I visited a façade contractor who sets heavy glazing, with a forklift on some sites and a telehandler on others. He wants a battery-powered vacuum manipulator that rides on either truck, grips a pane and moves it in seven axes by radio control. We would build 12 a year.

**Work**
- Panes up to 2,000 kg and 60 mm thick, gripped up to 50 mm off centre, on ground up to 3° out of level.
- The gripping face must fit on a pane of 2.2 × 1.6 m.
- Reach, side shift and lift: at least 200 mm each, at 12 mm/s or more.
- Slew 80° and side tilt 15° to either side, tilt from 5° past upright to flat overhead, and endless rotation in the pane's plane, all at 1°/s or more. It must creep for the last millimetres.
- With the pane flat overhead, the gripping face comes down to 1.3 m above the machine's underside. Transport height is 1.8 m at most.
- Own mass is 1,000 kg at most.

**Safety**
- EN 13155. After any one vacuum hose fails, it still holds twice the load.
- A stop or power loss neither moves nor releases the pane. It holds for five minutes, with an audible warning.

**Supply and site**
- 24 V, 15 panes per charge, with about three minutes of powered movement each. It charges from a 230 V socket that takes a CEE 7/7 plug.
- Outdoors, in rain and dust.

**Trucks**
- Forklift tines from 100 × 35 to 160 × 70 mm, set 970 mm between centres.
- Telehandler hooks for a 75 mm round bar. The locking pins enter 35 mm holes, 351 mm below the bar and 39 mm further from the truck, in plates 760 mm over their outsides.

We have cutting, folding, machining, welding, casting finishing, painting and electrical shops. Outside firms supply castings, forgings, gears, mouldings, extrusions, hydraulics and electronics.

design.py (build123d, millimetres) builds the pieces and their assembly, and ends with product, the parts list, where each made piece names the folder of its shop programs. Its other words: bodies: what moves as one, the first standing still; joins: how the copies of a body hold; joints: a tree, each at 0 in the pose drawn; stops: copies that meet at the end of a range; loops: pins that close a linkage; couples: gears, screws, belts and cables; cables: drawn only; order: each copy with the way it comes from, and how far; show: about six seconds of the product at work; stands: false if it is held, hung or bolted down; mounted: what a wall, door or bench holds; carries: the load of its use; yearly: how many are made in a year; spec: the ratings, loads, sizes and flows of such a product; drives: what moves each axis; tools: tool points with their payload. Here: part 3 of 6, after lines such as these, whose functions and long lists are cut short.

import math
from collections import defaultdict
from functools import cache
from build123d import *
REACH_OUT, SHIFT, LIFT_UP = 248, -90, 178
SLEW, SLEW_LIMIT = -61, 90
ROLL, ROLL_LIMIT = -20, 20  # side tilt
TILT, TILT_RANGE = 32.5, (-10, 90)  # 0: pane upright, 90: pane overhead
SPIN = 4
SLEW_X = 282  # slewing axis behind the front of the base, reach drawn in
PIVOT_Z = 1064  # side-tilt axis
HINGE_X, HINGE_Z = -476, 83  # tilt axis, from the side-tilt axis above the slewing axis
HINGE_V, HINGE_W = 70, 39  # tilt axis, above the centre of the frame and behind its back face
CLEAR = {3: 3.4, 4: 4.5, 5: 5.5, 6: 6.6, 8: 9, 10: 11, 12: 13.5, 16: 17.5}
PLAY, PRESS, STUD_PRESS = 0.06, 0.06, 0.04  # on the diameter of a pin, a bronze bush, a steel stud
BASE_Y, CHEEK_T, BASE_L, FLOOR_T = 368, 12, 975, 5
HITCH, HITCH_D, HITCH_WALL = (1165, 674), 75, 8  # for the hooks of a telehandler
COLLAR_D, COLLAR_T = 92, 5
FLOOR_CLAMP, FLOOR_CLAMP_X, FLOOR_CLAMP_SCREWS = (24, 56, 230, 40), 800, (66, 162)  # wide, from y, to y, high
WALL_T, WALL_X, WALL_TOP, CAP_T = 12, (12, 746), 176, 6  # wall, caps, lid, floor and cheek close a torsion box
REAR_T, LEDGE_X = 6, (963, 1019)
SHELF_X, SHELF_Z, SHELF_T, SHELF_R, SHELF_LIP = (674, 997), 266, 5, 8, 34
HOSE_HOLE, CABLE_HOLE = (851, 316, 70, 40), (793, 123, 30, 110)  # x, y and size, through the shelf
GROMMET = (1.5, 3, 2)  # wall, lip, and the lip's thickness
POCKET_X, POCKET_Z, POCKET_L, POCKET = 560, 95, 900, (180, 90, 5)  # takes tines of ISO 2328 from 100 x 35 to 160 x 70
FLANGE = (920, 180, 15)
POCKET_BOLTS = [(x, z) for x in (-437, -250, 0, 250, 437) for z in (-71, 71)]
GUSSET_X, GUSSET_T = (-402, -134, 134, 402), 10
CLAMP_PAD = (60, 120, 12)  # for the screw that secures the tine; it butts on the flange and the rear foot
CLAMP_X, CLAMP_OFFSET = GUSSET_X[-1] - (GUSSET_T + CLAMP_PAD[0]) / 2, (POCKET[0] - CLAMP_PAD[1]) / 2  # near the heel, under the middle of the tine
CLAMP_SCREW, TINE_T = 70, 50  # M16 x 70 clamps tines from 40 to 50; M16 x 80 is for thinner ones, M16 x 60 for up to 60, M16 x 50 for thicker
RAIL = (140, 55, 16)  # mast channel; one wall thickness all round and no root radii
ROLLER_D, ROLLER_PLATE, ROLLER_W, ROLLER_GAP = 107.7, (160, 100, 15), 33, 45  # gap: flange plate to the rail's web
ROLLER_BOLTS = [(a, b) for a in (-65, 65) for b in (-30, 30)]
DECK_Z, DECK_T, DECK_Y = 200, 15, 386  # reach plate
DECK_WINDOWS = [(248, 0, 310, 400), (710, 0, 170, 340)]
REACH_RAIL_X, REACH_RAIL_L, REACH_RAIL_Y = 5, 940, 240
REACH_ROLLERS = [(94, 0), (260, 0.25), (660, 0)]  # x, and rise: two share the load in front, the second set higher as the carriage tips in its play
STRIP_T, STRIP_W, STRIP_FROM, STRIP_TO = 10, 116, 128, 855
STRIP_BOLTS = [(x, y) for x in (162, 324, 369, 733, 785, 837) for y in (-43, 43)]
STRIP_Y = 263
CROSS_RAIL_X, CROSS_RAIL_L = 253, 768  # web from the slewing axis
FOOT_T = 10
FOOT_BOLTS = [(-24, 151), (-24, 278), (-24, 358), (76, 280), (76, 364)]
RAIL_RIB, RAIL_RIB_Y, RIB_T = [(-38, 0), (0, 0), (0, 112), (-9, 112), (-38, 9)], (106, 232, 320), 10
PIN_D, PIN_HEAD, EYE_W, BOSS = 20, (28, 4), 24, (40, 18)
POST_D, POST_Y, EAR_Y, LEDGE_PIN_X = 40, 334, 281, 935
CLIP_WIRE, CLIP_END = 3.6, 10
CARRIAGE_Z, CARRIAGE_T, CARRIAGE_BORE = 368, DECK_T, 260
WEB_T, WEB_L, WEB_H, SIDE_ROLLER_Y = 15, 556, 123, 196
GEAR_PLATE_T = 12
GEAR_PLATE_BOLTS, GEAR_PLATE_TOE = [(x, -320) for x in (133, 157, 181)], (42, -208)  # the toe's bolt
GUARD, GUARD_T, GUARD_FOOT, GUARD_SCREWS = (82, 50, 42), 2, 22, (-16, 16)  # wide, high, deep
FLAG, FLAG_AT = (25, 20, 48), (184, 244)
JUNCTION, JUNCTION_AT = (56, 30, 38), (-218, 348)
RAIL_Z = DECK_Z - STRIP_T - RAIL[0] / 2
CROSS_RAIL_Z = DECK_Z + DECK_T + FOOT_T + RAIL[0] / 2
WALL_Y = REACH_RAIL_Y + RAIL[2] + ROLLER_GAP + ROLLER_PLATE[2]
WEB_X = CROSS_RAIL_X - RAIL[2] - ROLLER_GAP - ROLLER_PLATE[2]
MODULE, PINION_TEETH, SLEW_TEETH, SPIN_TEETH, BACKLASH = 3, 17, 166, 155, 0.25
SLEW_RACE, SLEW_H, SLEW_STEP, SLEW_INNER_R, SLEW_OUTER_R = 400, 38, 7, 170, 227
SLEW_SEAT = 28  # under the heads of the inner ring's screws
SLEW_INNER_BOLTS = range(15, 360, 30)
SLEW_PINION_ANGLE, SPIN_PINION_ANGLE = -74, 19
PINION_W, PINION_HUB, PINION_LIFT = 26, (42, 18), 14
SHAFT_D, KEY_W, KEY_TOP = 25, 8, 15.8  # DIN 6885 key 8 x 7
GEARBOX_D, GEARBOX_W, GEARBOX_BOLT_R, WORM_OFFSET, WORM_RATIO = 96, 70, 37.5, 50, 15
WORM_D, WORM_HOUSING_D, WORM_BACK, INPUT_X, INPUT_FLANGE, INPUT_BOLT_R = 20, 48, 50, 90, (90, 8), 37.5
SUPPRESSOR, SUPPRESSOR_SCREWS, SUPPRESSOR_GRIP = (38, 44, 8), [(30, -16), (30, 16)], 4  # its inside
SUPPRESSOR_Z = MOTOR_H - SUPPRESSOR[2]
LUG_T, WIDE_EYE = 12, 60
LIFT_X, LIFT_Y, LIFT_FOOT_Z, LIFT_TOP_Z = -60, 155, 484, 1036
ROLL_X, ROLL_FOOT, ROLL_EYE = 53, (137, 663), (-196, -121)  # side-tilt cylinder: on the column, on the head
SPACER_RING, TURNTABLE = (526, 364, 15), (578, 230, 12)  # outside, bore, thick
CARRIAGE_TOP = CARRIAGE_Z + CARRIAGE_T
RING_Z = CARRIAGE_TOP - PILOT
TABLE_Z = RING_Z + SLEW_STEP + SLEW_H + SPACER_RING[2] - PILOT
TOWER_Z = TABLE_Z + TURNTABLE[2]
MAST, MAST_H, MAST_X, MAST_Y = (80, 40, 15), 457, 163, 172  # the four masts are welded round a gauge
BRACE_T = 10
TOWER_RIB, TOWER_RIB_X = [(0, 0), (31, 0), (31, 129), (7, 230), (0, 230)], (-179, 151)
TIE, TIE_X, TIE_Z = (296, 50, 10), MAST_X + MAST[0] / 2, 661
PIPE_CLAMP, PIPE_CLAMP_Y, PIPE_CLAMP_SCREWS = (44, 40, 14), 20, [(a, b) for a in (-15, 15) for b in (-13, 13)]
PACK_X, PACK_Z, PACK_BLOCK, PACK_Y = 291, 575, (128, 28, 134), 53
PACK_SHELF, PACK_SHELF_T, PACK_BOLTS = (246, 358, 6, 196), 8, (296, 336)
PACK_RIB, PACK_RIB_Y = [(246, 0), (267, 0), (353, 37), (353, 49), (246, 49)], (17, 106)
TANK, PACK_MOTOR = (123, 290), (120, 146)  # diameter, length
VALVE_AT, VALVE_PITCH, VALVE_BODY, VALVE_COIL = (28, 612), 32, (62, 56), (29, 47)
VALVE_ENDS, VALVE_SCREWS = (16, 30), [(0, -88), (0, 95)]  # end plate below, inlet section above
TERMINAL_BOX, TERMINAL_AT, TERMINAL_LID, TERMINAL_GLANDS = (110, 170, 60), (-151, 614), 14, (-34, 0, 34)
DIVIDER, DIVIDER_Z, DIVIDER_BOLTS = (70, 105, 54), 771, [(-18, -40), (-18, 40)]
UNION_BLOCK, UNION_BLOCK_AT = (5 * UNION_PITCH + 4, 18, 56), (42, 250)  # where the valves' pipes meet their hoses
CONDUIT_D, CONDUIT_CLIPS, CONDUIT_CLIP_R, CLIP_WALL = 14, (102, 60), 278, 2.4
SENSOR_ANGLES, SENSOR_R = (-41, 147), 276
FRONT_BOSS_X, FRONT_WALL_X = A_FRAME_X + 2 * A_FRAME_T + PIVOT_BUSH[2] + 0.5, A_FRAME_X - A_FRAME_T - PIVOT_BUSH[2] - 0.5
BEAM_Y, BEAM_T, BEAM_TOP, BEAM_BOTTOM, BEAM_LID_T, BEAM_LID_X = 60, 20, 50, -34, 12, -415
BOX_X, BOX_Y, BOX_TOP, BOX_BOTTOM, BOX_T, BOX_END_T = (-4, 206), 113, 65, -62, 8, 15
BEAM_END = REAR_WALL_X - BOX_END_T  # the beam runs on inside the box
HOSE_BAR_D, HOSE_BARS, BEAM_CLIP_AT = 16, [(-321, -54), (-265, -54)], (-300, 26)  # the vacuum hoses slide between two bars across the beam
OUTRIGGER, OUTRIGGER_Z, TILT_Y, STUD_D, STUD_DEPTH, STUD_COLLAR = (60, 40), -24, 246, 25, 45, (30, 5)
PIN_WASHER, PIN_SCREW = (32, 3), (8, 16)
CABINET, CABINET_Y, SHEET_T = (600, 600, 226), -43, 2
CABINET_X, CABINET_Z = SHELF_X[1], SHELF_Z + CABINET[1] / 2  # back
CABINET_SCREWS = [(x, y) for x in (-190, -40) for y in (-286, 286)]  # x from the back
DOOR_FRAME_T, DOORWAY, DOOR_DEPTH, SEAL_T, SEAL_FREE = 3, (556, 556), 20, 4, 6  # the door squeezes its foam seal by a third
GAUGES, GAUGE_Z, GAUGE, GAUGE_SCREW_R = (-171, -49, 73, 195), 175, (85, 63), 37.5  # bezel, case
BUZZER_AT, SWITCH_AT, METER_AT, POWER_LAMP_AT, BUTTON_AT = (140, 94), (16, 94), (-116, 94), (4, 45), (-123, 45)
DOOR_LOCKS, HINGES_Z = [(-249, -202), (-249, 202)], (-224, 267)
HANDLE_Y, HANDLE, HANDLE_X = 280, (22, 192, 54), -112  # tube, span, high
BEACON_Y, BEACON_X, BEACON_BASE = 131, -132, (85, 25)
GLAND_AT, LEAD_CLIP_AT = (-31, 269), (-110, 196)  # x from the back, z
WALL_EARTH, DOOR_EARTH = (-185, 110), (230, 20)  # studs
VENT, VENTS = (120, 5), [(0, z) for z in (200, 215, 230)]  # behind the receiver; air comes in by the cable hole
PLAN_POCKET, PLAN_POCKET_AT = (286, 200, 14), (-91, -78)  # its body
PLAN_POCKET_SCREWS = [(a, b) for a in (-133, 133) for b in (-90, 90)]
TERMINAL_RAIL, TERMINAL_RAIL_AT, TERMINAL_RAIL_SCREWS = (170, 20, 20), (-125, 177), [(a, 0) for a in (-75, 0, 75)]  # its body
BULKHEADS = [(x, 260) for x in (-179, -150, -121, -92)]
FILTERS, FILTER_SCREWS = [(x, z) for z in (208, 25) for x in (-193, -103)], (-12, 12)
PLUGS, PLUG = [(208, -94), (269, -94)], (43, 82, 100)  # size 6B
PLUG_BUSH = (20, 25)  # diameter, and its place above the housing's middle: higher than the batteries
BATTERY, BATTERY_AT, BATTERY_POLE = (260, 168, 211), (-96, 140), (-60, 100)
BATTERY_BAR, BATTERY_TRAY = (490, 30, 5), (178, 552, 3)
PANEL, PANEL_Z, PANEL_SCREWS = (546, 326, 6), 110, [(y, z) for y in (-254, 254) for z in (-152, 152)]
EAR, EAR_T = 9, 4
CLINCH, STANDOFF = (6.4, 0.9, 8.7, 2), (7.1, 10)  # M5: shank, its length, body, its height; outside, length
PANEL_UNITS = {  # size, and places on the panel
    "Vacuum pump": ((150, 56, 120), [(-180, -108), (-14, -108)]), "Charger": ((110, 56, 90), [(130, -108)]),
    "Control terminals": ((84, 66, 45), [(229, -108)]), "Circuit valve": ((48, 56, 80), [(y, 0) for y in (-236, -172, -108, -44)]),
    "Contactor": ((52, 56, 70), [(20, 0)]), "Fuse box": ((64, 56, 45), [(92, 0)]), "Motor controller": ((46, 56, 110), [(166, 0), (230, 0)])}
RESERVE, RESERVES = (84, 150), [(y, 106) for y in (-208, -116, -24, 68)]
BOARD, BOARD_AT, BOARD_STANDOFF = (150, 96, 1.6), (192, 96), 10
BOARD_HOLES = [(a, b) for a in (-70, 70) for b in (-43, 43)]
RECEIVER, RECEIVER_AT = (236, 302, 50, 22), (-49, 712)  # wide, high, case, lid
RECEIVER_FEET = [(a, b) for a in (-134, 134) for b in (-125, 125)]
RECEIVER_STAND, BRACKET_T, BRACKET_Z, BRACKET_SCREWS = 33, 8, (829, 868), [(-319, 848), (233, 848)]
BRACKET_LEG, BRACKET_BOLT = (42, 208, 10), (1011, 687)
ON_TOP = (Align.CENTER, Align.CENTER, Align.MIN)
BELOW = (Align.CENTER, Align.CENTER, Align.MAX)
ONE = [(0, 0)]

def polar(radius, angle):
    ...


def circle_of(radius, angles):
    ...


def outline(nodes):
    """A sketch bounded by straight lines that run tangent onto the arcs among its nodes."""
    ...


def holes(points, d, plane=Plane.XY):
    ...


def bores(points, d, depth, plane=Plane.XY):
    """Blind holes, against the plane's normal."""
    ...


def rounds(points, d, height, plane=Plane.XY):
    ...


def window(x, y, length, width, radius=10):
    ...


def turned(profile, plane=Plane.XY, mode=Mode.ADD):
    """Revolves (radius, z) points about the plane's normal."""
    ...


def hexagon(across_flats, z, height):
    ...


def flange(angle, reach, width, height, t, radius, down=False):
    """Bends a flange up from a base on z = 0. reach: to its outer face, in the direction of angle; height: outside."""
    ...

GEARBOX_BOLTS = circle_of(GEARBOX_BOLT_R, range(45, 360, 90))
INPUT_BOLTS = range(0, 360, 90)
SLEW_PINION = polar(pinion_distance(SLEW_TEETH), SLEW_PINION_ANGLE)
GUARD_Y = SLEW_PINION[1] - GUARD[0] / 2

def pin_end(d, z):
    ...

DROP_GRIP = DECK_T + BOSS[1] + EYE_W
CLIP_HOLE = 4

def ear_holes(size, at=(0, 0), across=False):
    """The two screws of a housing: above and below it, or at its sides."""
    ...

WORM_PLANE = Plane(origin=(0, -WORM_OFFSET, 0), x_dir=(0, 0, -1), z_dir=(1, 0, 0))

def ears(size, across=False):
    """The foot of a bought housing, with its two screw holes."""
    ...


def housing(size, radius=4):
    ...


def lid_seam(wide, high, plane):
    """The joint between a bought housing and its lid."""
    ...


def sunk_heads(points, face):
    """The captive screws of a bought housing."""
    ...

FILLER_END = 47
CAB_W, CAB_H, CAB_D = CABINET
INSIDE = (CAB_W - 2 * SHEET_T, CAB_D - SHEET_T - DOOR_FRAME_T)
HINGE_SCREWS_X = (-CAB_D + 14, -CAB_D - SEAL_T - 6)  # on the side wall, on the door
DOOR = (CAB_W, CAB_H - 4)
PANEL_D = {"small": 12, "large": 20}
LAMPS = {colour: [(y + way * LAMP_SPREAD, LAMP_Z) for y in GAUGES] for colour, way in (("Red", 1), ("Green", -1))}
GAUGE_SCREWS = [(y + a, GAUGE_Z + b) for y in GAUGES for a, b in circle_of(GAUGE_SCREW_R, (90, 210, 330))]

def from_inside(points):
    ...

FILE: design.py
@cache
def make_cabinet_shell():
    """Back and sides in one U; z runs forward from the back, x to the left."""
    wall = lambda side: Plane(origin=(-side * CAB_W / 2, 0, 0), x_dir=(0, 0, side), z_dir=(-side, 0, 0))
    on = lambda side, points: [(-side * x, z) for x, z in points]
    with BuildPart() as shell:
        Box(CAB_W - 4 * SHEET_T, CAB_H, SHEET_T, align=ON_TOP)
        for angle in (0, 180):
            flange(angle, CAB_W / 2, CAB_H, CAB_D, SHEET_T, SHEET_T)
        holes(from_inside([(y, z + PANEL_Z) for y, z in PANEL_SCREWS]), STANDOFF[0])
        holes(from_inside([(y - CABINET_Y, z - CABINET_Z) for y, z in BRACKET_SCREWS] + [p for at in PLUGS for p in ear_holes(PLUG, at)]), CLINCH[0])
        holes(from_inside([(y, z + PLUG_BUSH[1]) for y, z in PLUGS]), PLUG_BUSH[0] + 0.5)
        for y, z in from_inside([(RECEIVER_AT[0] - CABINET_Y + y, z) for y, z in VENTS]):
            window(y, z, *VENT, 2)
        bores(on(-1, [WALL_EARTH]), 5, SHEET_T, wall(-1))
        bores(on(-1, [GLAND_AT]), 12.5, SHEET_T, wall(-1))
        bores(on(-1, [(LEAD_CLIP_AT[0] - 14, LEAD_CLIP_AT[1])]), CLINCH[0], SHEET_T, wall(-1))
        bores(on(-1, [(TERMINAL_RAIL_AT[0] + a, TERMINAL_RAIL_AT[1]) for a, _ in TERMINAL_RAIL_SCREWS]), CLEAR[5], SHEET_T, wall(-1))
        bores(on(1, BULKHEADS), 12.5, SHEET_T, wall(1))
        bores(on(1, [(x + a, z) for x, z in FILTERS for a in FILTER_SCREWS]), CLEAR[5], SHEET_T, wall(1))
        bores(on(1, [(HINGE_SCREWS_X[0], z) for z in HINGES_Z]), CLINCH[0], SHEET_T, wall(1))
    return shell.part


def cabinet_section():
    wide, deep = INSIDE
    back = -SHEET_T
    return outline([(back - deep, -wide / 2), (back - SHEET_T, SHEET_T - wide / 2, SHEET_T), (back - SHEET_T, wide / 2 - SHEET_T, SHEET_T), (back - deep, wide / 2)])


HANDLE_SCREWS = [(HANDLE_X + a * HANDLE[1] / 2, side * HANDLE_Y) for side in (-1, 1) for a in (-1, 1)]


@cache
def make_cabinet_roof():
    with BuildPart() as roof:
        extrude(cabinet_section(), SHEET_T)
        holes(HANDLE_SCREWS, CLEAR[8])
        holes([(BEACON_X, side * BEACON_Y) for side in (-1, 1)], PANEL_D["large"] + 0.5)
    return roof.part


@cache
def make_cabinet_floor():
    with BuildPart() as floor:
        extrude(cabinet_section(), SHEET_T)
        holes(CABINET_SCREWS, CLEAR[5])
        holes([(BATTERY_AT[0], 0)], CLEAR[8])
        window(CABLE_HOLE[0] - CABINET_X, CABLE_HOLE[1] - CABINET_Y, *CABLE_HOLE[2:])
    return floor.part


@cache
def make_door_frame():
    with BuildPart() as frame:
        with BuildSketch():
            Rectangle(INSIDE[0], CAB_H)
            RectangleRounded(*DOORWAY, 6, mode=Mode.SUBTRACT)
            with Locations(*[(y - 14, z) for y, z in DOOR_LOCKS]):
                RectangleRounded(48, 24, 6)
        extrude(amount=DOOR_FRAME_T)
        holes(DOOR_LOCKS, 6)
    return frame.part


@cache
def make_door_seal():
    with BuildPart() as seal:
        Box(DOOR[0] - 1, DOOR[1] - 1, SEAL_FREE, align=ON_TOP)
        Box(DOOR[0] - 24, DOOR[1] - 24, SEAL_FREE, align=ON_TOP, mode=Mode.SUBTRACT)
    return seal.part


@cache
def make_door():
    """Its four corners are welded shut and ground, but drawn with their reliefs"""
    wide, high = DOOR
    zone = 4 * SHEET_T
    with BuildPart() as door:
        Box(wide - zone, high - zone, SHEET_T, align=ON_TOP)
        for angle, reach, width in ((0, wide, high), (180, wide, high), (90, high, wide), (270, high, wide)):
            flange(angle, reach / 2, width - zone - 2, DOOR_DEPTH, SHEET_T, SHEET_T)
        holes([(y, GAUGE_Z) for y in GAUGES], GAUGE[1] + 1)
        holes(GAUGE_SCREWS, CLEAR[3])
        holes([DOOR_EARTH], 5)
        holes([(PLAN_POCKET_AT[0] + a, PLAN_POCKET_AT[1] + b) for a, b in PLAN_POCKET_SCREWS], CLEAR[3])
        holes([*LAMPS["Red"], *LAMPS["Green"], POWER_LAMP_AT, BUTTON_AT, *DOOR_LOCKS], PANEL_D["small"] + 0.5)
        holes([BUZZER_AT, SWITCH_AT, METER_AT], PANEL_D["large"] + 0.5)
        bores([(z, HINGE_SCREWS_X[1] + CAB_D + SEAL_T + DOOR_DEPTH) for z in HINGES_Z], CLINCH[0], SHEET_T, Plane.YZ.offset(wide / 2))
    return door.part


@cache
def make_plan_pocket():
    """Holds the wiring diagram; it is open at the top."""
    wide, high, deep = PLAN_POCKET
    with BuildPart() as pocket:
        housing(PLAN_POCKET)
        with Locations((0, 8)):
            Box(wide - 32, high, deep - 2, align=ON_TOP, mode=Mode.SUBTRACT)
        bores(PLAN_POCKET_SCREWS, 3, 9, -Plane.XY)
    return pocket.part


@cache
def make_terminal_rail():
    with BuildPart() as rail:
        Box(*TERMINAL_RAIL, align=ON_TOP)
        with Locations((0, 0, TERMINAL_RAIL[2])), GridLocations(14, 1, 11, 1):
            Box(1, TERMINAL_RAIL[1], 6, align=BELOW, mode=Mode.SUBTRACT)
        bores(TERMINAL_RAIL_SCREWS, 5, 9, -Plane.XY)
    return rail.part


@cache
def make_door_hinge():
    """It opens by 180 degrees; both leaves are one piece, drawn shut"""
    middle = sum(HINGE_SCREWS_X) / 2
    with BuildPart() as hinge:
        Box(36, 24, EAR_T, align=ON_TOP)
        with Locations((0, 0, EAR_T)):
            Cylinder(EAR_T - 0.5, 24, rotation=(90, 0, 0))
        holes([(x - middle, 0) for x in HINGE_SCREWS_X], CLEAR[5])
    return hinge.part


LOCK_L = DOOR_DEPTH + SEAL_T + DOOR_FRAME_T + 3


@cache
def make_door_lock():
    """Its captive screw draws the door onto the seal; housing and screw are one piece"""
    with BuildPart() as lock:
        housing((28, 38, 4))
        stem("small", DOOR_DEPTH + SEAL_T)
        rounds(ONE, 6, LOCK_L, -Plane.XY)
        bores(ONE, 14, 3, Plane.XY.offset(4))
        Box(10, 3, 4, align=ON_TOP)
    return lock.part


@cache
def make_gauge():
    bezel, case = GAUGE[0] / 2, GAUGE[1] / 2
    with BuildPart() as gauge:
        turned([(0, -28), (case, -28), (case, 0), (bezel, 0), (bezel, 2), (case + 1, 2), (case, 8), (case - 3, 8), (case - 3, 2), (0, 2)])
        rounds(ONE, 12, 40, -Plane.XY)
        holes(circle_of(GAUGE_SCREW_R, (90, 210, 330)), CLEAR[3])
    return gauge.part


@cache
def make_gauge_dial():
    with BuildPart() as dial:
        rounds(ONE, GAUGE[1] - 6, 2)
        with Locations((0, 0, 2)):
            with PolarLocations(23, 11, -45, 270, endpoint=True):
                Box(6, 1, 1, mode=Mode.SUBTRACT)
            Box(22, 1.6, 1, rotation=(0, 0, -40), align=(Align.MIN, Align.CENTER, Align.MIN))
    return dial.part


def stem(size, length):
    """The threaded neck of a device that a nut holds in a panel."""
    rounds(ONE, PANEL_D[size], length, -Plane.XY)


@cache
def make_lamp():
    with BuildPart() as lamp:
        turned([(0, 0), (9, 0), (9, 3), (7, 3), (6, 8), (3, 10), (0, 10)])
        stem("small", 18)
    return lamp.part


@cache
def make_button():
    with BuildPart() as button:
        turned([(0, 0), (8, 0), (8, 3), (4.5, 3), (4.5, 8), (0, 8)])
        stem("small", 18)
    return button.part


@cache
def make_buzzer():
    with BuildPart() as buzzer:
        turned([(0, 0), (26, 0), (26, 11), (22, 16), (4, 16), (4, 8), (0, 8)])
        stem("large", 30)
    return buzzer.part


@cache
def make_main_switch():
    with BuildPart() as switch:
        with Locations((0, 6)):
            Box(32, 48, 3, align=ON_TOP)
        rounds(ONE, 29, 10)
        stem("large", 30)
    return switch.part


@cache
def make_switch_knob():
    with BuildPart() as knob:
        rounds(ONE, 22, 4)
        Box(8, 28, 16, rotation=(0, 0, 40), align=ON_TOP)
    return knob.part


@cache
def make_battery_meter():
    with BuildPart() as meter:
        turned([(0, 0), (32, 0), (32, 4), (30, 6), (26, 6), (26, 4), (0, 4)])
        with Locations((0, 0, 4)):
            Box(30, 8, 1, align=ON_TOP)
        stem("large", 30)
    return meter.part


@cache
def make_beacon_base():
    with BuildPart() as base:
        rounds(ONE, *BEACON_BASE)
        stem("large", 14)
    return base.part


@cache
def make_beacon_lens():
    r = BEACON_BASE[0] / 2
    with BuildPart() as lens:
        turned([(0, 0), (r - 3, 0), (r - 5, 22), (r - 10, 26), (0, 27)])
    return lens.part


@cache
def make_handle():
    d, span, high = HANDLE
    with BuildPart() as handle:
        with BuildLine(Plane.XZ):
            FilletPolyline((-span / 2, 0), (-span / 2, high), (span / 2, high), (span / 2, 0), radius=27)
        with BuildSketch(Pos(-span / 2, 0)):
            Circle(d / 2)
        sweep()
        bores([(-span / 2, 0), (span / 2, 0)], 8, 18, -Plane.XY)
    return handle.part


@cache
def make_cable_gland():
    with BuildPart() as gland:
        turned([(0, -8), (6, -8), (6, 5.5), (8.4, 5.5), (8.4, 17), (6, 22), (0, 22)])
        hexagon(15, 0, 3.5)
        holes(ONE, 7)
    return gland.part

@cache
def make_grommet(length, width, grip):
    """Lines a window in sheet that lies between z = 0 and grip."""
    wall, lip, thick = GROMMET
    with BuildPart() as grommet:
        for z, height, out in ((-thick, thick, lip), (0, grip, 0), (grip, thick, lip)):
            with BuildSketch(Plane.XY.offset(z)):
                RectangleRounded(length + 2 * out, width + 2 * out, 10 + out)
            extrude(amount=height)
        window(0, 0, length - 2 * wall, width - 2 * wall, 10 - wall)
    return grommet.part


def clip_loop(d):
    """The middle of a P-clip's loop, from its screw."""
    return d / 2 + 10.5, d / 2 + CLIP_WALL + 0.1


@cache
def make_clip(d):
    out, high = clip_loop(d)
    with BuildPart() as clip:
        with BuildSketch(Plane.XZ):
            with Locations((out, high)):
                Circle(high)
                Circle(high - CLIP_WALL, mode=Mode.SUBTRACT)
            with Locations((-7, 0)):
                Rectangle(out + 7, 2, align=(Align.MIN, Align.MIN))
        extrude(amount=6, both=True)
        holes(ONE, CLEAR[5])
    return clip.part


@cache
def make_mains_plug():
    """CEE 7/7: two pins, an earth clip at each side, and a socket for an earth pin."""
    with BuildPart() as plug:
        turned([(0, 0), (18, 0), (18, 18), (19, 18), (19, 22), (10, 38), (5, 66), (0, 66)])
        rounds([(-9.5, 0), (9.5, 0)], 4.8, 19, -Plane.XY)
        with Locations((0, -18), (0, 18)):
            Box(4, 4, 17, align=ON_TOP, mode=Mode.SUBTRACT)
        bores([(0, 10)], 5.5, 17, -Plane.XY)
    return plug.part


@cache
def make_bulkhead_union():
    with BuildPart() as union:
        hexagon(17, 0, 6)
        rounds(ONE, 14, 24)
        stem("small", 14)
        holes(ONE, 5)
    return union.part


@cache
def make_vacuum_filter():
    """Head on the wall at z = 0, bowl down y."""
    bowl = Plane(origin=(0, 0, 28), x_dir=(1, 0, 0), z_dir=(0, -1, 0))
    with BuildPart() as unit:
        Box(52, 44, 54, align=ON_TOP)
        chamfer(unit.edges().filter_by(Axis.Y), 5)
        lid_seam(52, 54, Plane(origin=(0, -2, 27), x_dir=(1, 0, 0), z_dir=(0, -1, 0)))
        turned([(0, 0), (22, 0), (22, 98), (16, 110), (8, 110), (8, 125), (0, 125)], bowl)
        with Locations(bowl.offset(58)), PolarLocations(22, 4, 45):
            Box(4, 8, 56, mode=Mode.SUBTRACT)  # sight slots in the bowl's guard
        rounds([(a, 8) for a in FILTER_SCREWS], 14, 58)
        bores([(a, 0) for a in FILTER_SCREWS], 5, 11, -Plane.XY)
    return unit.part


@cache
def make_industrial_plug():
    with BuildPart() as plug:
        housing(PLUG)
        with Locations((0, 0, 26)):
            Box(PLUG[0] + 6, PLUG[1] - 14, 10, align=ON_TOP)
        lid_seam(*PLUG[:2], Plane.XY.offset(52))
        rounds([(0, 78)], 32, 28, Plane.XZ.offset(PLUG[1] / 2))
        rounds([(0, 78)], 36, 8, Plane.XZ.offset(PLUG[1] / 2 + 6))
        rounds([(0, PLUG_BUSH[1])], PLUG_BUSH[0], 2 * SHEET_T, Plane.XY.offset(-2 * SHEET_T))
        ears(PLUG)
    return plug.part


@cache
def make_battery():
    long, wide, high = BATTERY
    with BuildPart() as battery:
        housing((wide, long, high))
        rounds([(BATTERY_POLE[0], way * BATTERY_POLE[1]) for way in (-1, 1)], 16, 6, Plane.XY.offset(high))
    return battery.part


@cache
def make_battery_tray():
    with BuildPart() as tray:
        housing(BATTERY_TRAY)
        for side in (-1, 1):
            window(0, side * BATTERY_AT[1], BATTERY[1] + 1, BATTERY[0] + 1, 1.5)
        holes(ONE, CLEAR[8])
    return tray.part


@cache
def make_battery_bar():
    with BuildPart() as bar:
        housing(BATTERY_BAR)
        holes(ONE, CLEAR[8])
    return bar.part


PANEL_BOARD = [(BOARD_AT[0] + a, BOARD_AT[1] + b) for a, b in BOARD_HOLES]


@cache
def make_mounting_panel():
    with BuildPart() as panel:
        housing(PANEL)
        holes(PANEL_SCREWS, CLEAR[5])
        holes([p for size, spots in PANEL_UNITS.values() for at in spots for p in ear_holes(size, at)], 5)
        holes(RESERVES, CLEAR[8])
        holes(PANEL_BOARD, 3)
    return panel.part


@cache
def make_vacuum_pump():
    long, high, deep = size = PANEL_UNITS["Vacuum pump"][0]
    with BuildPart() as pump:
        Box(long, high, 8, align=ON_TOP)
        with Locations((0, 0, 35)):
            Cylinder(high / 2, long - 4, rotation=(0, 90, 0))
        with Locations((long / 2 - high / 2, 0)):
            Box(high, high, deep, align=ON_TOP)
        ears(size)
    return pump.part


@cache
def make_panel_unit(name):
    with BuildPart() as unit:
        housing(PANEL_UNITS[name][0])
        ears(PANEL_UNITS[name][0])
    return unit.part


RESERVE_STUD = PANEL[2] + 6


@cache
def make_reserve_tank():
    r, length = RESERVE[0] / 2, RESERVE[1]
    with BuildPart() as tank:
        turned([(0, -RESERVE_STUD), (4, -RESERVE_STUD), (4, 0), (r - 10, 0), (r, 10), (r, length - 10), (r - 10, length), (0, length)])
    return tank.part


@cache
def make_board_spacer():
    with BuildPart() as spacer:
        hexagon(5.5, 0, BOARD_STANDOFF)
        rounds(ONE, 3, PANEL[2], -Plane.XY)
        bores(ONE, 3, 7, Plane.XY.offset(BOARD_STANDOFF))
    return spacer.part


@cache
def make_vacuum_board():
    with BuildPart() as board:
        Box(*BOARD, align=ON_TOP)
        holes(BOARD_HOLES, 3.2)
    return board.part


@cache
def make_receiver_bracket():
    (y, z), (low, top), end = RECEIVER_AT, BRACKET_Z, BASE_Y + CHEEK_T
    half, foot = RECEIVER[0] / 2 + 34, z - RECEIVER[1] / 2
    with BuildPart() as bracket:
        extrude(outline([(-end, low), (y - half, low), (y - half, foot), (y + half, foot), (y + half, low), (end, low), (end, top), (-end, top)]), BRACKET_T)
        window(y, z - 10, RECEIVER[0] - 20, RECEIVER[1] - 80)
        holes([(y + a, z + b) for a, b in RECEIVER_FEET], 6)
        holes(BRACKET_SCREWS, CLEAR[5])
    return bracket.part


@cache
def make_bracket_leg():
    with BuildPart() as leg:
        with Locations((0, BRACKET_Z[1] - BRACKET_BOLT[1])):
            Box(*BRACKET_LEG, align=(Align.CENTER, Align.MAX, Align.MIN))
        holes(ONE, CLEAR[10])
    return leg.part


RECEIVER_GLANDS = (-28, 28)


@cache
def make_receiver_case():
    """On four rubber feet, with its aerial, carrying loop and two glands."""
    wide, high, deep, _ = RECEIVER
    top = Plane(origin=(0, high / 2, RECEIVER_STAND + deep / 2), x_dir=(1, 0, 0), z_dir=(0, 1, 0))
    with BuildPart() as case:
        with BuildSketch(Plane.XY.offset(RECEIVER_STAND - 4)):
            RectangleRounded(wide, high, 10)
        extrude(amount=deep + 4)
        rounds(RECEIVER_FEET, 30, RECEIVER_STAND)
        holes(RECEIVER_FEET, CLEAR[6])
        rounds([(-72, 0)], 13, 78, top)
        rounds([(-45, 0), (55, 0)], 13, 31, top)
        with Locations((5, high / 2 + 31, RECEIVER_STAND + deep / 2)):
            Cylinder(7, 116, rotation=(0, 90, 0))
        rounds([(a, RECEIVER_STAND + deep / 2) for a in RECEIVER_GLANDS], 30, 24, Plane.XZ.offset(high / 2))
    return case.part


@cache
def make_receiver_lid():
    wide, high, _, deep = RECEIVER
    with BuildPart() as lid:
        housing((wide, high, deep), 10)
        chamfer(lid.faces().sort_by(Axis.Z)[-1].edges(), 5)
        with Locations(*[(side * wide / 2, z) for side in (-1, 1) for z in (-90, 90)]):
            Box(10, 62, 12, align=ON_TOP)
        with Locations((0, -10, deep)):
            Box(146, 190, 2, mode=Mode.SUBTRACT)
        with Locations((0, high / 2 - 22, deep)):
            Box(44, 14, 8, mode=Mode.SUBTRACT)  # window of the status display
        with Locations(*[(side * 30, high / 2) for side in (-1, 1)]):
            Box(22, 16, 12, align=ON_TOP)
        sunk_heads([(a * (wide / 2 - 14), b * (high / 2 - 14)) for a in (-1, 1) for b in (-1, 1)], Plane.XY.offset(deep))
    return lid.part


@cache
def make_receiver_lamp():
    with BuildPart() as lamp:
        turned([(0, 0), (17, 0), (17, 8), (13, 20), (6, 25), (0, 26)])
    return lamp.part


# ================================================================ fasteners

HEX = {3: (5.5, 2, 2.4), 5: (8, 3.5, 4.7), 8: (13, 5.3, 6.8), 10: (16, 6.4, 8.4), 12: (18, 7.5, 10.8), 16: (24, 10, 14.8)}  # across flats, head, nut
CAP = {3: (5.5, 2.5), 4: (7, 3), 5: (8.5, 4), 6: (10, 5), 8: (13, 6), 12: (18, 10)}  # head, key
WASHER, TOOTHED_T = {12: (13, 24, 2.5)}, 0.6
LOCK_WASHER = {3: (3.2, 5.5, 0.45), 5: (5.3, 9, 0.6), 6: (6.4, 10, 0.7), 8: (8.4, 13, 0.8)}  # DIN 9250 S, under screws that clamp thin metal


def shank(d, length):
    tip = min(0.6, 0.12 * d)
    return [(0, -length), (d / 2 - tip, -length), (d / 2, tip - length)]


def key_socket(across_flats, top, depth):
    extrude(Pos(0, 0, top - depth) * outline(circle_of(across_flats / math.sqrt(3), range(0, 360, 60))), depth, mode=Mode.SUBTRACT)


def hex_head(across_flats, high):
    hexagon(across_flats, 0, high)
    r, edge = across_flats / 2, across_flats * 0.08
    turned([(0, 0), (r, 0), (r + 1.3 * edge, edge), (r + 1.3 * edge, high - edge), (r, high), (0, high)], mode=Mode.INTERSECT)


@cache
def make_bolt(d, length):
    with BuildPart() as bolt:
        hex_head(*HEX[d][:2])
        turned([*shank(d, length), (d / 2, 0), (0, 0)])
    return bolt.part


@cache
def make_screw(d, length):
    head, key = CAP[d]
    with BuildPart() as screw:
        turned([*shank(d, length), (d / 2, 0), (head / 2, 0), (head / 2, 0.9 * d), (head / 2 - 0.09 * d, d), (0, d)])
        key_socket(key, d, 0.55 * d)
    return screw.part


@cache
def make_button_screw(d, length):
    with BuildPart() as screw:
        turned([*shank(d, length), (d / 2, 0), (0.875 * d, 0), (0.875 * d, 0.08 * d), (0.795 * d, 0.22 * d), (0.36 * d, 0.55 * d), (0, 0.55 * d)])
        key_socket(0.6 * d, 0.55 * d, 0.33 * d)
    return screw.part


@cache
def make_sunk_screw(d, length):
    with BuildPart() as screw:
        turned([*shank(d, length), (d / 2, -0.62 * d), (1.12 * d, 0), (0, 0)])
        key_socket(0.625 * d, 0, 0.44 * d)
    return screw.part


@cache
def make_set_screw(d, length):
    with BuildPart() as screw:
        turned([*shank(d, length), (d / 2, 0), (0, 0)])
        key_socket(d / 2, 0, 0.52 * d)
    return screw.part


@cache
def make_threaded_rod(d, length):
    with BuildPart() as rod:
        turned([*shank(d, length), (d / 2, 0), (0, 0)])
    return rod.part


@cache
def make_nut(d):
    with BuildPart() as nut:
        hex_head(HEX[d][0], HEX[d][2])
        holes(ONE, d)
    return nut.part


@cache
def make_thin_nut(d):
    with BuildPart() as nut:
        hex_head(HEX[d][0] if d in HEX else 1.5 * d, d / 2)
        holes(ONE, d)
    return nut.part


@cache
def make_clinch_nut():
    shank_d, shank_length, body, high = CLINCH
    with BuildPart() as nut:
        rounds(ONE, body, high)
        rounds(ONE, shank_d, shank_length, -Plane.XY)
        holes(ONE, 5)
    return nut.part


@cache
def make_earth_stud():
    with BuildPart() as stud:
        turned([(0, 0), (2.5, 0), *pin_end(5, 12)])
    return stud.part


@cache
def make_earth_lug():
    with BuildPart() as lug:
        rounds(ONE, 10, 1)
        with Locations((12, 0, 2.5)):
            Cylinder(2.5, 12, rotation=(0, 90, 0))
        Box(10, 5, 1, align=(Align.MIN, Align.CENTER, Align.MIN))
        holes(ONE, 5.3)
    return lug.part


@cache
def make_toothed_washer():
    """Drawn flat and without its teeth"""
    with BuildPart() as washer:
        rounds(ONE, 10, TOOTHED_T)
        holes(ONE, 5.3)
    return washer.part


@cache
def make_standoff():
    with BuildPart() as standoff:
        rounds(ONE, *STANDOFF)
        holes(ONE, 5)
    return standoff.part


@cache
def make_washer(bore, outside, thick):
    """A lock washer is drawn pressed flat and without its ribs"""
    with BuildPart() as washer:
        rounds(ONE, outside, thick)
        holes(ONE, bore)
    return washer.part


# ================================================================ where the pieces go, and in what order

X, Y, Z = Vector(1, 0, 0), Vector(0, 1, 0), Vector(0, 0, 1)
XZ, YZ, HALF, FLIP = Plane.XZ.location, Plane.YZ.location, Rot(0, 0, 180), Rot(180, 0, 0)
SIDES, BOTH_WAYS = (-1, 1), (Pos(), HALF)

REACH = Pos(-REACH_OUT, 0, 0)
SIDE = REACH * Pos(SLEW_X, SHIFT, 0)
TOWER = SIDE * Rot(0, 0, SLEW)
HEAD = TOWER * Pos(0, 0, PIVOT_Z) * Rot(ROLL, 0, 0)
BRACKET = HEAD * Pos(HINGE_X, 0, HINGE_Z) * Rot(0, TILT, 0) * YZ * Pos(0, -HINGE_V, -HINGE_W)
FRAME = BRACKET * Rot(0, 0, SPIN)
LINKS = {"base": Pos(), "reach": REACH, "side": SIDE, "tower": TOWER, "column": TOWER, "head": HEAD, "bracket": BRACKET, "frame": FRAME}
FASTENERS = {"Bolt": "ISO4017", "Screw": "ISO4762", "Button screw": "ISO7380", "Sunk screw": "ISO10642", "Set screw": "ISO4026", "Rod": "ROD"}

places, bodies = defaultdict(list), defaultdict(list, base=[])
joins, joints, stops, loops, couples, standard = [], [], [], [], [], {}


def aim(at, way, x=None, y=None):
    """A place whose z axis points along way."""
    return Plane(origin=at, x_dir=x if y is None else y.cross(way), z_dir=way).location


def pair_y(inner, thickness):
    """Two upright plates, left and right, with their inner faces at y = -inner and inner."""
    return [Pos(0, -inner) * XZ, Pos(0, inner + thickness) * XZ]


def pair_x(middle, gap, thickness):
    return [Pos(middle - gap / 2 - thickness, 0) * YZ, Pos(middle + gap / 2, 0) * YZ]


def spots(place, points, z=0):
    return [place * Pos(a, b, z) for a, b in points]


def point(place, *at):
    return [round(v, 3) for v in (place * Pos(*at or (0, 0, 0))).position]


def direction(place, way):
    return [round(v, 6) for v in (place * Pos(Vector(way).normalized())).position - place.position]


def join(kind, these, those):
    count = max(len(these), len(those))
    joins.extend([these[k * len(these) // count], those[k * len(those) // count], kind] for k in range(count))


def joint(name, kind, on, moves, place, span=None):
    """The axis is the z of place."""
    joints.append({"name": name, "type": kind, "on": on, "moves": moves, "at": point(place), "axis": direction(place, Z)} | ({"range": list(span)} if span else {}))


class Stage:
    """Pieces that are put together one after another, in the frame of one link."""

    def __init__(self, body, name=None, at=Pos()):
        self.body, self.name, self.frame, self.steps = body, name, LINKS[body] * at, []

    def place(self, piece, spot, body=None):
        places[piece].append(self.frame * spot)
        bodies[body or self.body].append(f"{piece}-{len(places[piece])}")
        return bodies[body or self.body][-1]

    def step(self, copies, way=Z, travel=300, path=None):
        if path:
            self.steps.append({"put": copies, "path": [[round(v * Vector(move).length, 3) for v in direction(self.frame, move)] for move in path]})
        else:
            self.steps.append({"put": copies, "from": direction(self.frame, way), "travel": travel})
        return copies

    def put(self, piece, where, way=None, travel=300, path=None, body=None, then=None, **joined):
        """Each copy leaves along way, or else along its own z (backwards if travel is negative); then gives its further moves from there."""
        copies, ways = [], defaultdict(list)
        for spot in where if isinstance(where, list) else [where]:
            copies.append(self.place(piece, spot, body))
            along = tuple(direction(spot, Z * travel) if way is None else way)
            if then:
                first = Vector(along) * abs(travel)
                self.step(copies[-1:], path=[first, *then(spot.position + first)])
            else:
                ways[along].append(copies[-1])
        for along, together in ways.items():
            self.step(together, along, abs(travel), path)
        for kind, others in joined.items():
            join(kind, copies, others)
        return copies

    def unit(self, parts, way=Z, travel=300, path=None):
        """The parts of one bought unit: (piece, place) or (piece, place, body)."""
        return self.step([self.place(*part) for part in parts], way, travel, path)

    def fasten(self, kind, d, length, where, washer=False, lock=False, body=None, then=None):
        if washer:
            standard[f"Washer M{d}"] = f"ISO7089 M{d}"
            self.put(f"Washer M{d}", where, travel=10, then=then)
            where = [spot * Pos(0, 0, WASHER[d][2]) for spot in where]
        if lock:
            self.put(f"Lock washer M{d}", where, travel=8, then=then)
            where = [spot * Pos(0, 0, LOCK_WASHER[d][2]) for spot in where]
        standard[f"{kind} M{d}x{length}"] = f"{FASTENERS[kind]} M{d}x{length}"
        return self.put(f"{kind} M{d}x{length}", where, travel=length + 1, body=body, then=then)

    def take(self, group, way=Z, travel=300, path=None):
        self.steps.append({"group": group.name, "steps": group.steps})
        self.step(["@" + group.name], way, travel, path)

    def end_washer(self, spot, then=None):
        self.put("Pin washer", spot, travel=8, then=then)
        self.fasten("Bolt", *PIN_SCREW, [spot * Pos(0, 0, PIN_WASHER[1])], lock=True, then=then)

    def clevis_pin(self, piece, spot, grip, then=None):
        """The pin's head lies on spot, and its shank runs along z."""
        self.put(piece, spot, travel=-grip - 1, then=then)
        self.end_washer(spot * Pos(0, 0, grip), then)

    def drop_pin(self, boss, turn, then=None):
        spot = boss * Pos(0, 0, BOSS[1] + DECK_T) * Rot(0, 0, turn) * FLIP
        pin = self.put("Drop pin", spot, travel=-DROP_GRIP - CLIP_END - 1)
        self.fasten("Set screw", 6, 10, [boss * aim(((PIN_D - PLAY) / 2 + 10, 0, BOSS[1] / 2), X)], then=then)
        self.put("Spring clip", spot * Pos(0, 0, DROP_GRIP + CLIP_HOLE / 2 + 0.2), direction(spot, -X), 32, snap=pin)

    def cylinder(self, kind, foot, end, pin, barrel_body, rod_body, path, balls=()):
        along = (Vector(end) - Vector(foot)).normalized()
        moving = [(f"{kind} {part}", aim(end, along, y=pin), rod_body) for part in (("rod", "eye") if kind in ("Lift", "Roll") else ("rod",))]
        return self.unit([(f"{kind} barrel", aim(foot, along, y=pin), barrel_body), *moving, *balls], path=path)[:2]

    def rail_rollers(self, where, then=None):
        self.put("Rail roller", where, travel=70)
        self.fasten("Bolt", 12, 30, [bolt for roller in where for bolt in spots(roller, ROLLER_BOLTS, ROLLER_PLATE[2])], then=then)

    def housing(self, piece, spot, size, length, across=False):
        self.put(piece, spot, travel=40)
        self.fasten("Screw", 5, length, spots(spot, ear_holes(size, across=across), EAR_T), lock=True)

    def clinch_nuts(self, where, sheet, way_out):
        self.put("Clinch nut", [spot * FLIP * Pos(0, 0, SHEET_T) for spot in where], travel=10, then=lambda at: [way_out * 200], press=sheet)

    def earth(self, spot, sheet, then=None):
        """A stud in bare metal with its lug, lock washer and nut; spot lies on the outer face."""
        self.put("Earth stud", spot * FLIP, travel=-20, press=sheet)
        self.put("Earth lug", spot * FLIP * Pos(0, 0, SHEET_T) * Rot(0, 0, -90), travel=15, then=then)
        self.put("Toothed washer", spot * FLIP * Pos(0, 0, SHEET_T + 1), travel=15, then=then)
        self.put("Nut M5", spot * FLIP * Pos(0, 0, SHEET_T + 1 + TOOTHED_T), travel=15, then=then)

    def panel_devices(self, piece, where, size, *parts, then=None):
        """Devices that go through a sheet, each with a nut behind it."""
        for spot in where:
            self.unit([(piece, spot), *((part, spot * Pos(0, 0, z)) for part, z in parts)], direction(spot, Z), 35)
        self.put(f"Panel nut M{PANEL_D[size]}", [spot * FLIP * Pos(0, 0, SHEET_T) for spot in where], travel=30 if size == "large" else 18, then=then)


def inside(link, place, *at):
    """A point of place, in the frame of another link."""
    return (LINKS[link].inverse() * place * Pos(*at)).position


def end_stops(name, span, cylinder):
    stops.extend({"joint": name, "at": end, "between": cylinder[::-1]} for end in span)


def swinging_cylinder(stage, kind, name, size, foot, end, pin, pushes, *path):
    """A barrel on its pin, a rod in the barrel, and a pin that closes the loop."""
    balls = [("Tilt ball", aim(at, pin), body) for at, body in ((foot, stage.body), (end, pushes)) if kind == "Tilt"]
    cylinder = stage.cylinder(kind, foot, end, pin, f"{name} barrel", f"{name} rod", path, balls)
    out = (Vector(end) - Vector(foot)).length - size[3]
    span = round(-out, 2), round(size[4] - out, 2)
    joint(f"{name} foot", "hinge", stage.body, f"{name} barrel", stage.frame * aim(foot, pin))
    joint(f"{name} stroke", "slide", f"{name} barrel", f"{name} rod", stage.frame * aim(foot, Vector(end) - Vector(foot)), span)
    end_stops(f"{name} stroke", span, cylinder)
    loops.append({"between": [f"{name} rod", pushes], "at": point(stage.frame, end), "axis": direction(stage.frame, pin)})
    return cylinder


def gearbox(stage, name, case, output, axis, teeth, ring_angle):
    """A worm gearbox. output: its centre, with z toward the pinion; the ring's first tooth stands at ring_angle."""
    angle = math.degrees(math.atan2(output.position.Y, output.position.X))
    phase = angle + 180 + (180 + (angle - ring_angle) * teeth) / PINION_TEETH
    shaft, worm = aim(output.position, Vector(direction(output, Z)), Vector(*polar(1, phase))), case * WORM_PLANE.location
    parts = stage.unit([("Gearbox case", case), ("Gearbox shaft", shaft, f"{name} pinion"), ("Gearbox worm", worm, f"{name} worm"),
                        ("Gearbox cap", worm * Pos(0, 0, -WORM_BACK)), ("Gearbox cover",
                                                aim(output.position, -Vector(direction(output, Z)), Vector(direction(case, X))) * Pos(0, 0, GEARBOX_W / 2))],
                       direction(output, -Z), 90)
    joint(f"{name} pinion", "hinge", stage.body, f"{name} pinion", stage.frame * Pos(output.position))
    joint(f"{name} worm", "hinge", stage.body, f"{name} worm", stage.frame * worm)
    couples.append({"follows": f"{name} worm", "drive": f"{name} pinion", "ratio": WORM_RATIO, "between": [parts[2], parts[1]], "unit": True})
    return shaft * Pos(0, 0, GEARBOX_W / 2 + PINION_LIFT), worm * Pos(0, 0, INPUT_X)


def ring_drive(stage, name, case, output, plate, axis, teeth, ring_angle, lean=0):
    """Gearbox, pinion and gearmotor on a plate of the given thickness."""
    seat, flange = gearbox(stage, name, case, output, axis, teeth, ring_angle)
    stage.fasten("Screw", 6, 25 if plate > 10 else 20, spots(output, GEARBOX_BOLTS, GEARBOX_W / 2 + plate))
    pinion = stage.put("Pinion", seat, travel=45, body=f"{name} pinion")
    stage.fasten("Set screw", 6, 8, [seat * aim((0, -SHAFT_D / 2 - 8 + 0.01, PINION_HUB[1] / 2), -Y)], body=f"{name} pinion")
    motor = flange * Rot(0, 0, lean)
    stage.unit([("Gearmotor case", motor), ("Gearmotor shaft", flange, f"{name} worm")], direction(flange, Z), 25)
    for angle in INPUT_BOLTS:
        aside = Vector(direction(flange, Y if angle == 90 else -Y)) * 150
        stage.fasten("Screw", 5, 16, [flange * Pos(*polar(INPUT_BOLT_R, angle), -INPUT_FLANGE[1]) * FLIP], then=lambda at: [aside])
    stage.put("Motor suppressor", motor * Pos(0, 0, SUPPRESSOR_Z), travel=20)
    stage.fasten("Screw", 3, 8, spots(motor, SUPPRESSOR_SCREWS, SUPPRESSOR_Z + SUPPRESSOR_GRIP))
    couples.insert(0, {"follows": f"{name} pinion", "drive": axis, "ratio": -teeth / PINION_TEETH, "between": [pinion[0], f"{axis.capitalize()} ring outer-1"]})


def build_base():
    base = Stage("base")
    floor = base.put("Floor plate", Pos())
    cheeks = base.put("Cheek", pair_y(BASE_Y, CHEEK_T), Z, weld=floor)
    walls = base.put("Roller wall", pair_y(WALL_Y, WALL_T), Z, weld=floor)
    caps = base.put("Wall cap", [Pos(x, y, FLOOR_T) * YZ for y in (-WALL_Y, BASE_Y) for x in (WALL_X[0] - CAP_T, WALL_X[1])], Z, 700, weld=walls)
    lids = base.put("Wall lid", [Pos(sum(WALL_X) / 2, side * (WALL_Y + BASE_Y) / 2, WALL_TOP) for side in SIDES], Z, 700, weld=walls)
    for parts in (caps, lids):
        join("weld", parts, cheeks)
    rear = base.put("Rear plate", Pos(BASE_L, 0) * YZ, weld=cheeks)
    join("weld", rear, floor)
    ledge = base.put("Rear ledge", Pos(0, 0, DECK_Z), travel=600, weld=cheeks)
    join("weld", ledge, rear)
    base.put("Pin boss", LEDGE_BOSS, -X, weld=ledge)
    on_ledge = Pos(LEDGE_X[1], 0, DECK_Z + DECK_T)
    join("weld", base.put("Rear gusset", [on_ledge * HALF * YZ, on_ledge * Pos(-REAR_T, 0) * YZ], Z, 600, weld=cheeks), ledge)
    base.put("Cabinet shelf", Pos(0, 0, SHELF_Z - SHELF_T), travel=600, weld=cheeks)
    outside = BASE_Y + CHEEK_T
    tube = base.put("Hitch tube", aim((HITCH[0], -outside - 2 * COLLAR_T, HITCH[1]), Y), travel=-800, weld=cheeks)
    join("weld", base.put("Hitch collar", [aim((HITCH[0], side * outside, HITCH[1]), Y * side) for side in SIDES], travel=20, weld=cheeks), tube)
    base.rail_rollers([aim((x, side * WALL_Y, RAIL_Z + rise), Y * -side, X) for side in SIDES for x, rise in REACH_ROLLERS], lambda at: [-Y * at.Y, -X * BASE_L])
    base.put("Floor clamp", Pos(FLOOR_CLAMP_X, 0, FLOOR_T), path=[Z * 10, -X * BASE_L])
    base.fasten("Screw", 6, 45, [Pos(FLOOR_CLAMP_X, y, FLOOR_T + FLOOR_CLAMP[3]) for y in FLOOR_CLAMP_SCREWS], then=lambda at: [-X * BASE_L])
    for name, side, turn in zip(("left", "right"), SIDES, BOTH_WAYS):
        at = Pos(POCKET_X, 0, POCKET_Z) * turn * Pos(0, -outside)
        pocket, middle, under = Stage("base", f"{name} pocket", at), -FLANGE[2] - POCKET[0] / 2, -POCKET[1] / 2 - CLAMP_PAD[2]
        plate = pocket.put("Pocket flange", XZ)
        tube = pocket.put("Fork pocket", aim((side * POCKET_L / 2, middle, 0), X * -side, y=Z), -Y, weld=plate)
        for up in SIDES:
            gussets = [aim((x, -FLANGE[2], up * POCKET[1] / 2), X * -up, -Y) * Pos(0, 0, -GUSSET_T / 2) for x in GUSSET_X]
            join("weld", pocket.put("Pocket gusset" if up > 0 else "Pocket foot", gussets, Z * up, 60, weld=tube), plate)
        pad = Pos(-side * CLAMP_X, -FLANGE[2] - CLAMP_PAD[1] / 2, under)
        join("weld", pocket.put("Clamp pad", pad, travel=-50, weld=tube), plate)
        pocket.put("Thin nut M16", pad * Pos(0, -CLAMP_OFFSET) * FLIP, travel=20)
        pocket.fasten("Bolt", 16, CLAMP_SCREW, [aim((-side * CLAMP_X, middle, POCKET[1] / 2 - POCKET[2] - TINE_T - CLAMP_SCREW), -Z)])  # as on a tine of 50
        base.take(pocket, Y * side)
        base.fasten("Bolt", 12, 30, spots(at * XZ, POCKET_BOLTS, FLANGE[2]), washer=True)
    return base


def build_reach():
    reach = Stage("reach", "reach carriage")
    deck = reach.put("Reach plate", Pos(0, 0, DECK_Z))
    reach.put("Pin boss", DECK_BOSS, travel=-50, weld=deck)
    post = reach.put("Cylinder post", POST, weld=deck)
    join("weld", reach.put("Post gusset", POST * Pos(-RIB_T / 2, POST_D / 2) * YZ, Z, weld=deck), post)
    reach.put("Window guard", Pos(*DECK_WINDOWS[0][:2], DECK_Z), travel=30)
    for name, side in zip(("left", "right"), SIDES):
        rail = Stage("reach", f"{name} reach rail")
        strip = rail.put("Rail strip", Pos(0, side * STRIP_Y, DECK_Z - STRIP_T))
        rail.put("Reach rail", aim((REACH_RAIL_X, side * REACH_RAIL_Y, RAIL_Z), X, y=Y * side), -Z, weld=strip)
        reach.take(rail, -Z)
        reach.fasten("Bolt", 10, 25, spots(Pos(0, side * STRIP_Y), STRIP_BOLTS, DECK_Z + DECK_T))
    for name, turn in zip(("front", "rear"), BOTH_WAYS):
        at = Pos(SLEW_X, 0, DECK_Z + DECK_T) * turn * Pos(-CROSS_RAIL_X, 0)
        rail = Stage("reach", f"{name} cross rail", at)
        channel = rail.put("Cross rail", aim((0, -CROSS_RAIL_L / 2, FOOT_T + RAIL[0] / 2), Y, y=X))
        feet = rail.put("Rail foot", [Pos(0, 0, FOOT_T) * FLIP, Pos()], -Z, weld=channel)
        join("weld", rail.put("Rail rib", [Pos(0, side * y + RIB_T / 2, FOOT_T) * XZ for side in SIDES for y in RAIL_RIB_Y], Z, weld=channel), feet)
        reach.take(rail)
        reach.fasten("Bolt", 12, 25, spots(at, [(x, side * y) for x, y in FOOT_BOLTS for side in SIDES], FOOT_T), washer=True)
    return reach


def build_side():
    side = Stage("side", "side carriage")
    plate = side.put("Carriage plate", Pos(0, 0, CARRIAGE_Z))
    side.put("Carriage web", [turn * Pos(-WEB_X, 0) * YZ for turn in BOTH_WAYS], -Z, weld=plate)
    side.put("Pin boss", EAR_BOSS, travel=-120, weld=plate)
    side.put("Switch flag", Pos(*FLAG_AT, CARRIAGE_TOP))
    side.fasten("Screw", 8, 25, [aim((*FLAG_AT, CARRIAGE_Z), -Z)])
    side.rail_rollers([aim((end * WEB_X, way * SIDE_ROLLER_Y, CROSS_RAIL_Z), X * end, Y) for end in SIDES for way in SIDES])
    for name, turn in zip(("left", "right"), BOTH_WAYS):
        side.housing("Junction box", turn * Pos(WEB_T - WEB_X, *JUNCTION_AT) * YZ, JUNCTION, 12, True)
        drive = Stage("side", f"{name} slewing drive")
        drive.put("Gear plate", turn * Pos(0, 0, CARRIAGE_Z - GEAR_PLATE_T))
        case = turn * Pos(*SLEW_PINION, CARRIAGE_Z - GEAR_PLATE_T - GEARBOX_W / 2) * Rot(0, 0, SLEW_PINION_ANGLE + 180)
        ring_drive(drive, f"{name} slew", case, case, GEAR_PLATE_T, "slew", SLEW_TEETH, SLEW)
        drive.put("Pinion guard", turn * aim((SLEW_PINION[0], GUARD_Y, CARRIAGE_Z + GUARD[1] / 2), Y, y=Z), Z, 60)
        drive.fasten("Screw", 5, 12, spots(turn, [(SLEW_PINION[0] + a, GUARD_Y - GUARD_FOOT + 8) for a in GUARD_SCREWS], CARRIAGE_Z + GUARD_T), lock=True)
        side.take(drive, -Z, path=[-Z * 90, Vector(direction(turn, -Y)) * 300])
        side.fasten("Bolt", 10, 25, spots(turn, GEAR_PLATE_BOLTS, CARRIAGE_TOP) + [turn * aim((*GEAR_PLATE_TOE, CARRIAGE_Z - GEAR_PLATE_T), -Z)])
    side.unit([("Slew ring inner", Pos(0, 0, RING_Z)), ("Slew ring outer", Pos(0, 0, RING_Z) * Rot(0, 0, SLEW), "tower")], Z, 60)
    side.fasten("Screw", 12, 40, spots(Pos(), circle_of(SLEW_INNER_R, SLEW_INNER_BOLTS), RING_Z + SLEW_SEAT))
    return side


def build_tower():
    tower, deck = Stage("tower", "tower"), Pos(0, 0, TOWER_Z)
    table = tower.put("Turntable", Pos(0, 0, TABLE_Z))
    tower.put("Spacer ring", Pos(0, 0, TABLE_Z - SPACER_RING[2]), travel=-50, weld=table)
    masts = tower.put("Mast", [deck * Pos(-MAST_X, -MAST_Y), deck * Pos(-MAST_X, MAST_Y) * HALF, deck * Pos(MAST_X, -MAST_Y)], weld=table)
    masts += tower.put("Divider mast", deck * Pos(MAST_X, MAST_Y) * HALF, weld=table)
    braces = []
    for piece, two in (("Front brace", masts[:2]), ("Rear brace", masts[2:])):
        braces += tower.put(piece, [deck * at for at in pair_y(MAST_Y, BRACE_T)], Z, 470, weld=two)
    ribs = tower.put("Tower rib", [deck * Pos(x, 0) * turn * Pos(-RIB_T / 2, MAST_Y + BRACE_T) * YZ for x in TOWER_RIB_X for turn in BOTH_WAYS[::-1]], Z, 470,
                     weld=braces)
    join("weld", braces + ribs, table)
    tower.put("Tower tie", Pos(TIE_X, 0, TIE_Z) * YZ, weld=masts[2:])
    tower.put("Foot lug", [Pos(0, side * LIFT_Y, LIFT_FOOT_Z) * at for side in SIDES for at in pair_x(LIFT_X, EYE_W + 1, LUG_T)], Z, 470, weld=table)
    brackets = tower.put("Pack rib", [deck * Pos(0, y + RIB_T / 2) * XZ for y in PACK_RIB_Y], Z, weld=table)
    shelf_z = PACK_Z - PACK_BLOCK[2] / 2 - PACK_SHELF_T
    tower.put("Pack shelf", Pos(0, 0, shelf_z), weld=brackets)
    tower.put("Valve plate", Pos(0, VALVE_Y) * XZ, Y, weld=ribs[1::2])
    tower.put("Turntable guard", Pos(0, 0, TABLE_Z), travel=-30)
    return tower, shelf_z

def fit_tower(tower, shelf_z):
    clamp = Pos(TIE_X + TIE[2], PIPE_CLAMP_Y, TIE_Z) * YZ
    tower.put("Pipe clamp", clamp, travel=40)
    tower.fasten("Screw", 5, 20, spots(clamp, PIPE_CLAMP_SCREWS, PIPE_CLAMP[2]))
    clips = [Rot(0, 0, angle) * Pos(CONDUIT_CLIP_R, 0, TOWER_Z) for angle in CONDUIT_CLIPS]
    tower.put("Conduit clip", clips, travel=20)
    tower.fasten("Screw", 5, 12, [at * Pos(0, 0, 2) for at in clips])
    pack = aim((PACK_X, PACK_Y, PACK_Z), Y, y=Z)
    tank, motor = pack * Rot(0, 180, 0) * Pos(0, 0, PACK_BLOCK[1] / 2), pack * Pos(0, 0, PACK_BLOCK[1] / 2)
    tower.unit([("Pack block", pack), ("Pack tank", tank), ("Filler cap", tank * aim((0, TANK[0] / 2 + 12, TANK[1] - FILLER_END), Y)),
                ("Pack motor", motor), ("Fan cover", motor * Pos(0, 0, PACK_MOTOR[1]))], X, 150)
    tower.fasten("Bolt", 10, 20, [aim((x, PACK_Y, shelf_z), -Z) for x in PACK_BOLTS], then=lambda at: [X * 100])
    tower.housing("Union block", Pos(*UNION_BLOCK_AT, TOWER_Z), UNION_BLOCK, 12, True)
    bank, box = (aim((x, VALVE_Y, z), Y, y=Z) for x, z in (VALVE_AT, TERMINAL_AT))
    tower.put("Valve bank", bank, travel=40)
    tower.fasten("Screw", 6, 55, spots(bank, VALVE_SCREWS, VALVE_BODY[1] - 6))
    tower.housing("Terminal box", box, TERMINAL_BOX, 10, True)
    divider = aim((MAST_X, MAST_Y, DIVIDER_Z), Y, y=Z)
    tower.put("Flow divider", divider, travel=100)
    tower.fasten("Screw", 8, 65, spots(divider, [(-x, z) for x, z in DIVIDER_BOLTS], DIVIDER[2]))
    sensors = [Rot(0, 0, angle) * Pos(SENSOR_R, 0, TOWER_Z) for angle in SENSOR_ANGLES]
    tower.put("Slew sensor", sensors, travel=20)
    tower.fasten("Screw", 5, 12, [at * Pos(0, 0, 6) for at in sensors])


def build_head():
    head, (front, back) = Stage("head", "head"), BOX_X
    inner = head.put("Box wall", Pos(BEAM_END, 0) * YZ)
    beams = [head.put(piece, at, -X, weld=inner)[0] for piece, at in zip(("Left beam side", "Beam side"), pair_y(BEAM_Y, BEAM_T))]
    wall = head.put("Box front", Pos(front, 0) * YZ, Z, weld=beams)
    sides = head.put("Box side", [Pos(front + BOX_END_T, 0, BOX_BOTTOM) * at for at in pair_y(BOX_Y - BOX_T, BOX_T)], X, weld=wall)
    join("weld", sides, inner)
    webs = head.put("Box web", [Pos(BEAM_END, side * (BOX_Y - BOX_T + BEAM_Y + BEAM_T) / 2, OUTRIGGER_Z - LUG_T / 2) for side in SIDES], -Z, weld=sides)
    join("weld", webs, beams)
    rear = head.put("Box rear", Pos(back - BOX_END_T, 0) * YZ, weld=sides)
    join("weld", head.put("Box top", Pos(front + BOX_END_T, 0, BOX_TOP - BOX_T), weld=sides), wall + rear + inner)
    bulkhead = head.put("Bulkhead", Pos(-FRONT_BOSS_X - 0.5 - BOX_END_T, 0) * YZ, Z, weld=beams)
    beam_wall = head.put("Beam wall", Pos(-FRONT_WALL_X, 0) * YZ, Z, weld=beams)
    join("weld", head.put("Beam top", Pos(front, 0, BEAM_TOP - BEAM_LID_T), weld=beams), wall + bulkhead + beam_wall)
    head.put("Pivot boss", PIVOT_BOSSES, travel=40, weld=bulkhead + rear)
    arms = head.put("Outrigger", [aim((ROLL_X, side * BOX_Y, OUTRIGGER_Z), Y * side, X) for side in SIDES], weld=sides)
    levels = [OUTRIGGER_Z + way * (OUTRIGGER[1] - BOX_T) / 2 for way in SIDES]
    gussets = [aim((ROLL_X + OUTRIGGER[0] / 2, side * BOX_Y, z), Z * side, X) * Pos(0, 0, -BOX_T / 2) for side in SIDES for z in levels]
    ribs = [aim((ROLL_X, side * BOX_Y, OUTRIGGER_Z + OUTRIGGER[1] / 2), X * side, y=Z) * Pos(0, 0, -LUG_T / 2) for side in SIDES]
    for piece, where, way in (("Outrigger gusset", gussets, X), ("Outrigger rib", ribs, Z)):
        join("weld", head.put(piece, where, way, weld=arms), sides)
    join("weld", head.put("Roll lug", pair_x(ROLL_X, EYE_W + 1, LUG_T), -Z, weld=arms[:1]), sides[:1])
    head.put("Eye stud", HEAD_STUDS, travel=40, press=arms)
    head.put("Hose bar", [aim((x, 0, z), Y) for x, z in HOSE_BARS], -Z, 60)
    head.fasten("Screw", 6, 30, [aim((x, side * (BEAM_Y + BEAM_T), z), Y * side) for x, z in HOSE_BARS for side in SIDES])
    head.fasten("Button screw", 5, 30, [BEAM_CLIP * FLIP * Pos(0, 0, BEAM_T)])
    head.put("Cable clip", BEAM_CLIP, travel=20, then=lambda at: [-X * 250])
    head.put("Nut M5", BEAM_CLIP * Pos(0, 0, 2), travel=20, then=lambda at: [-X * 250])
    return head
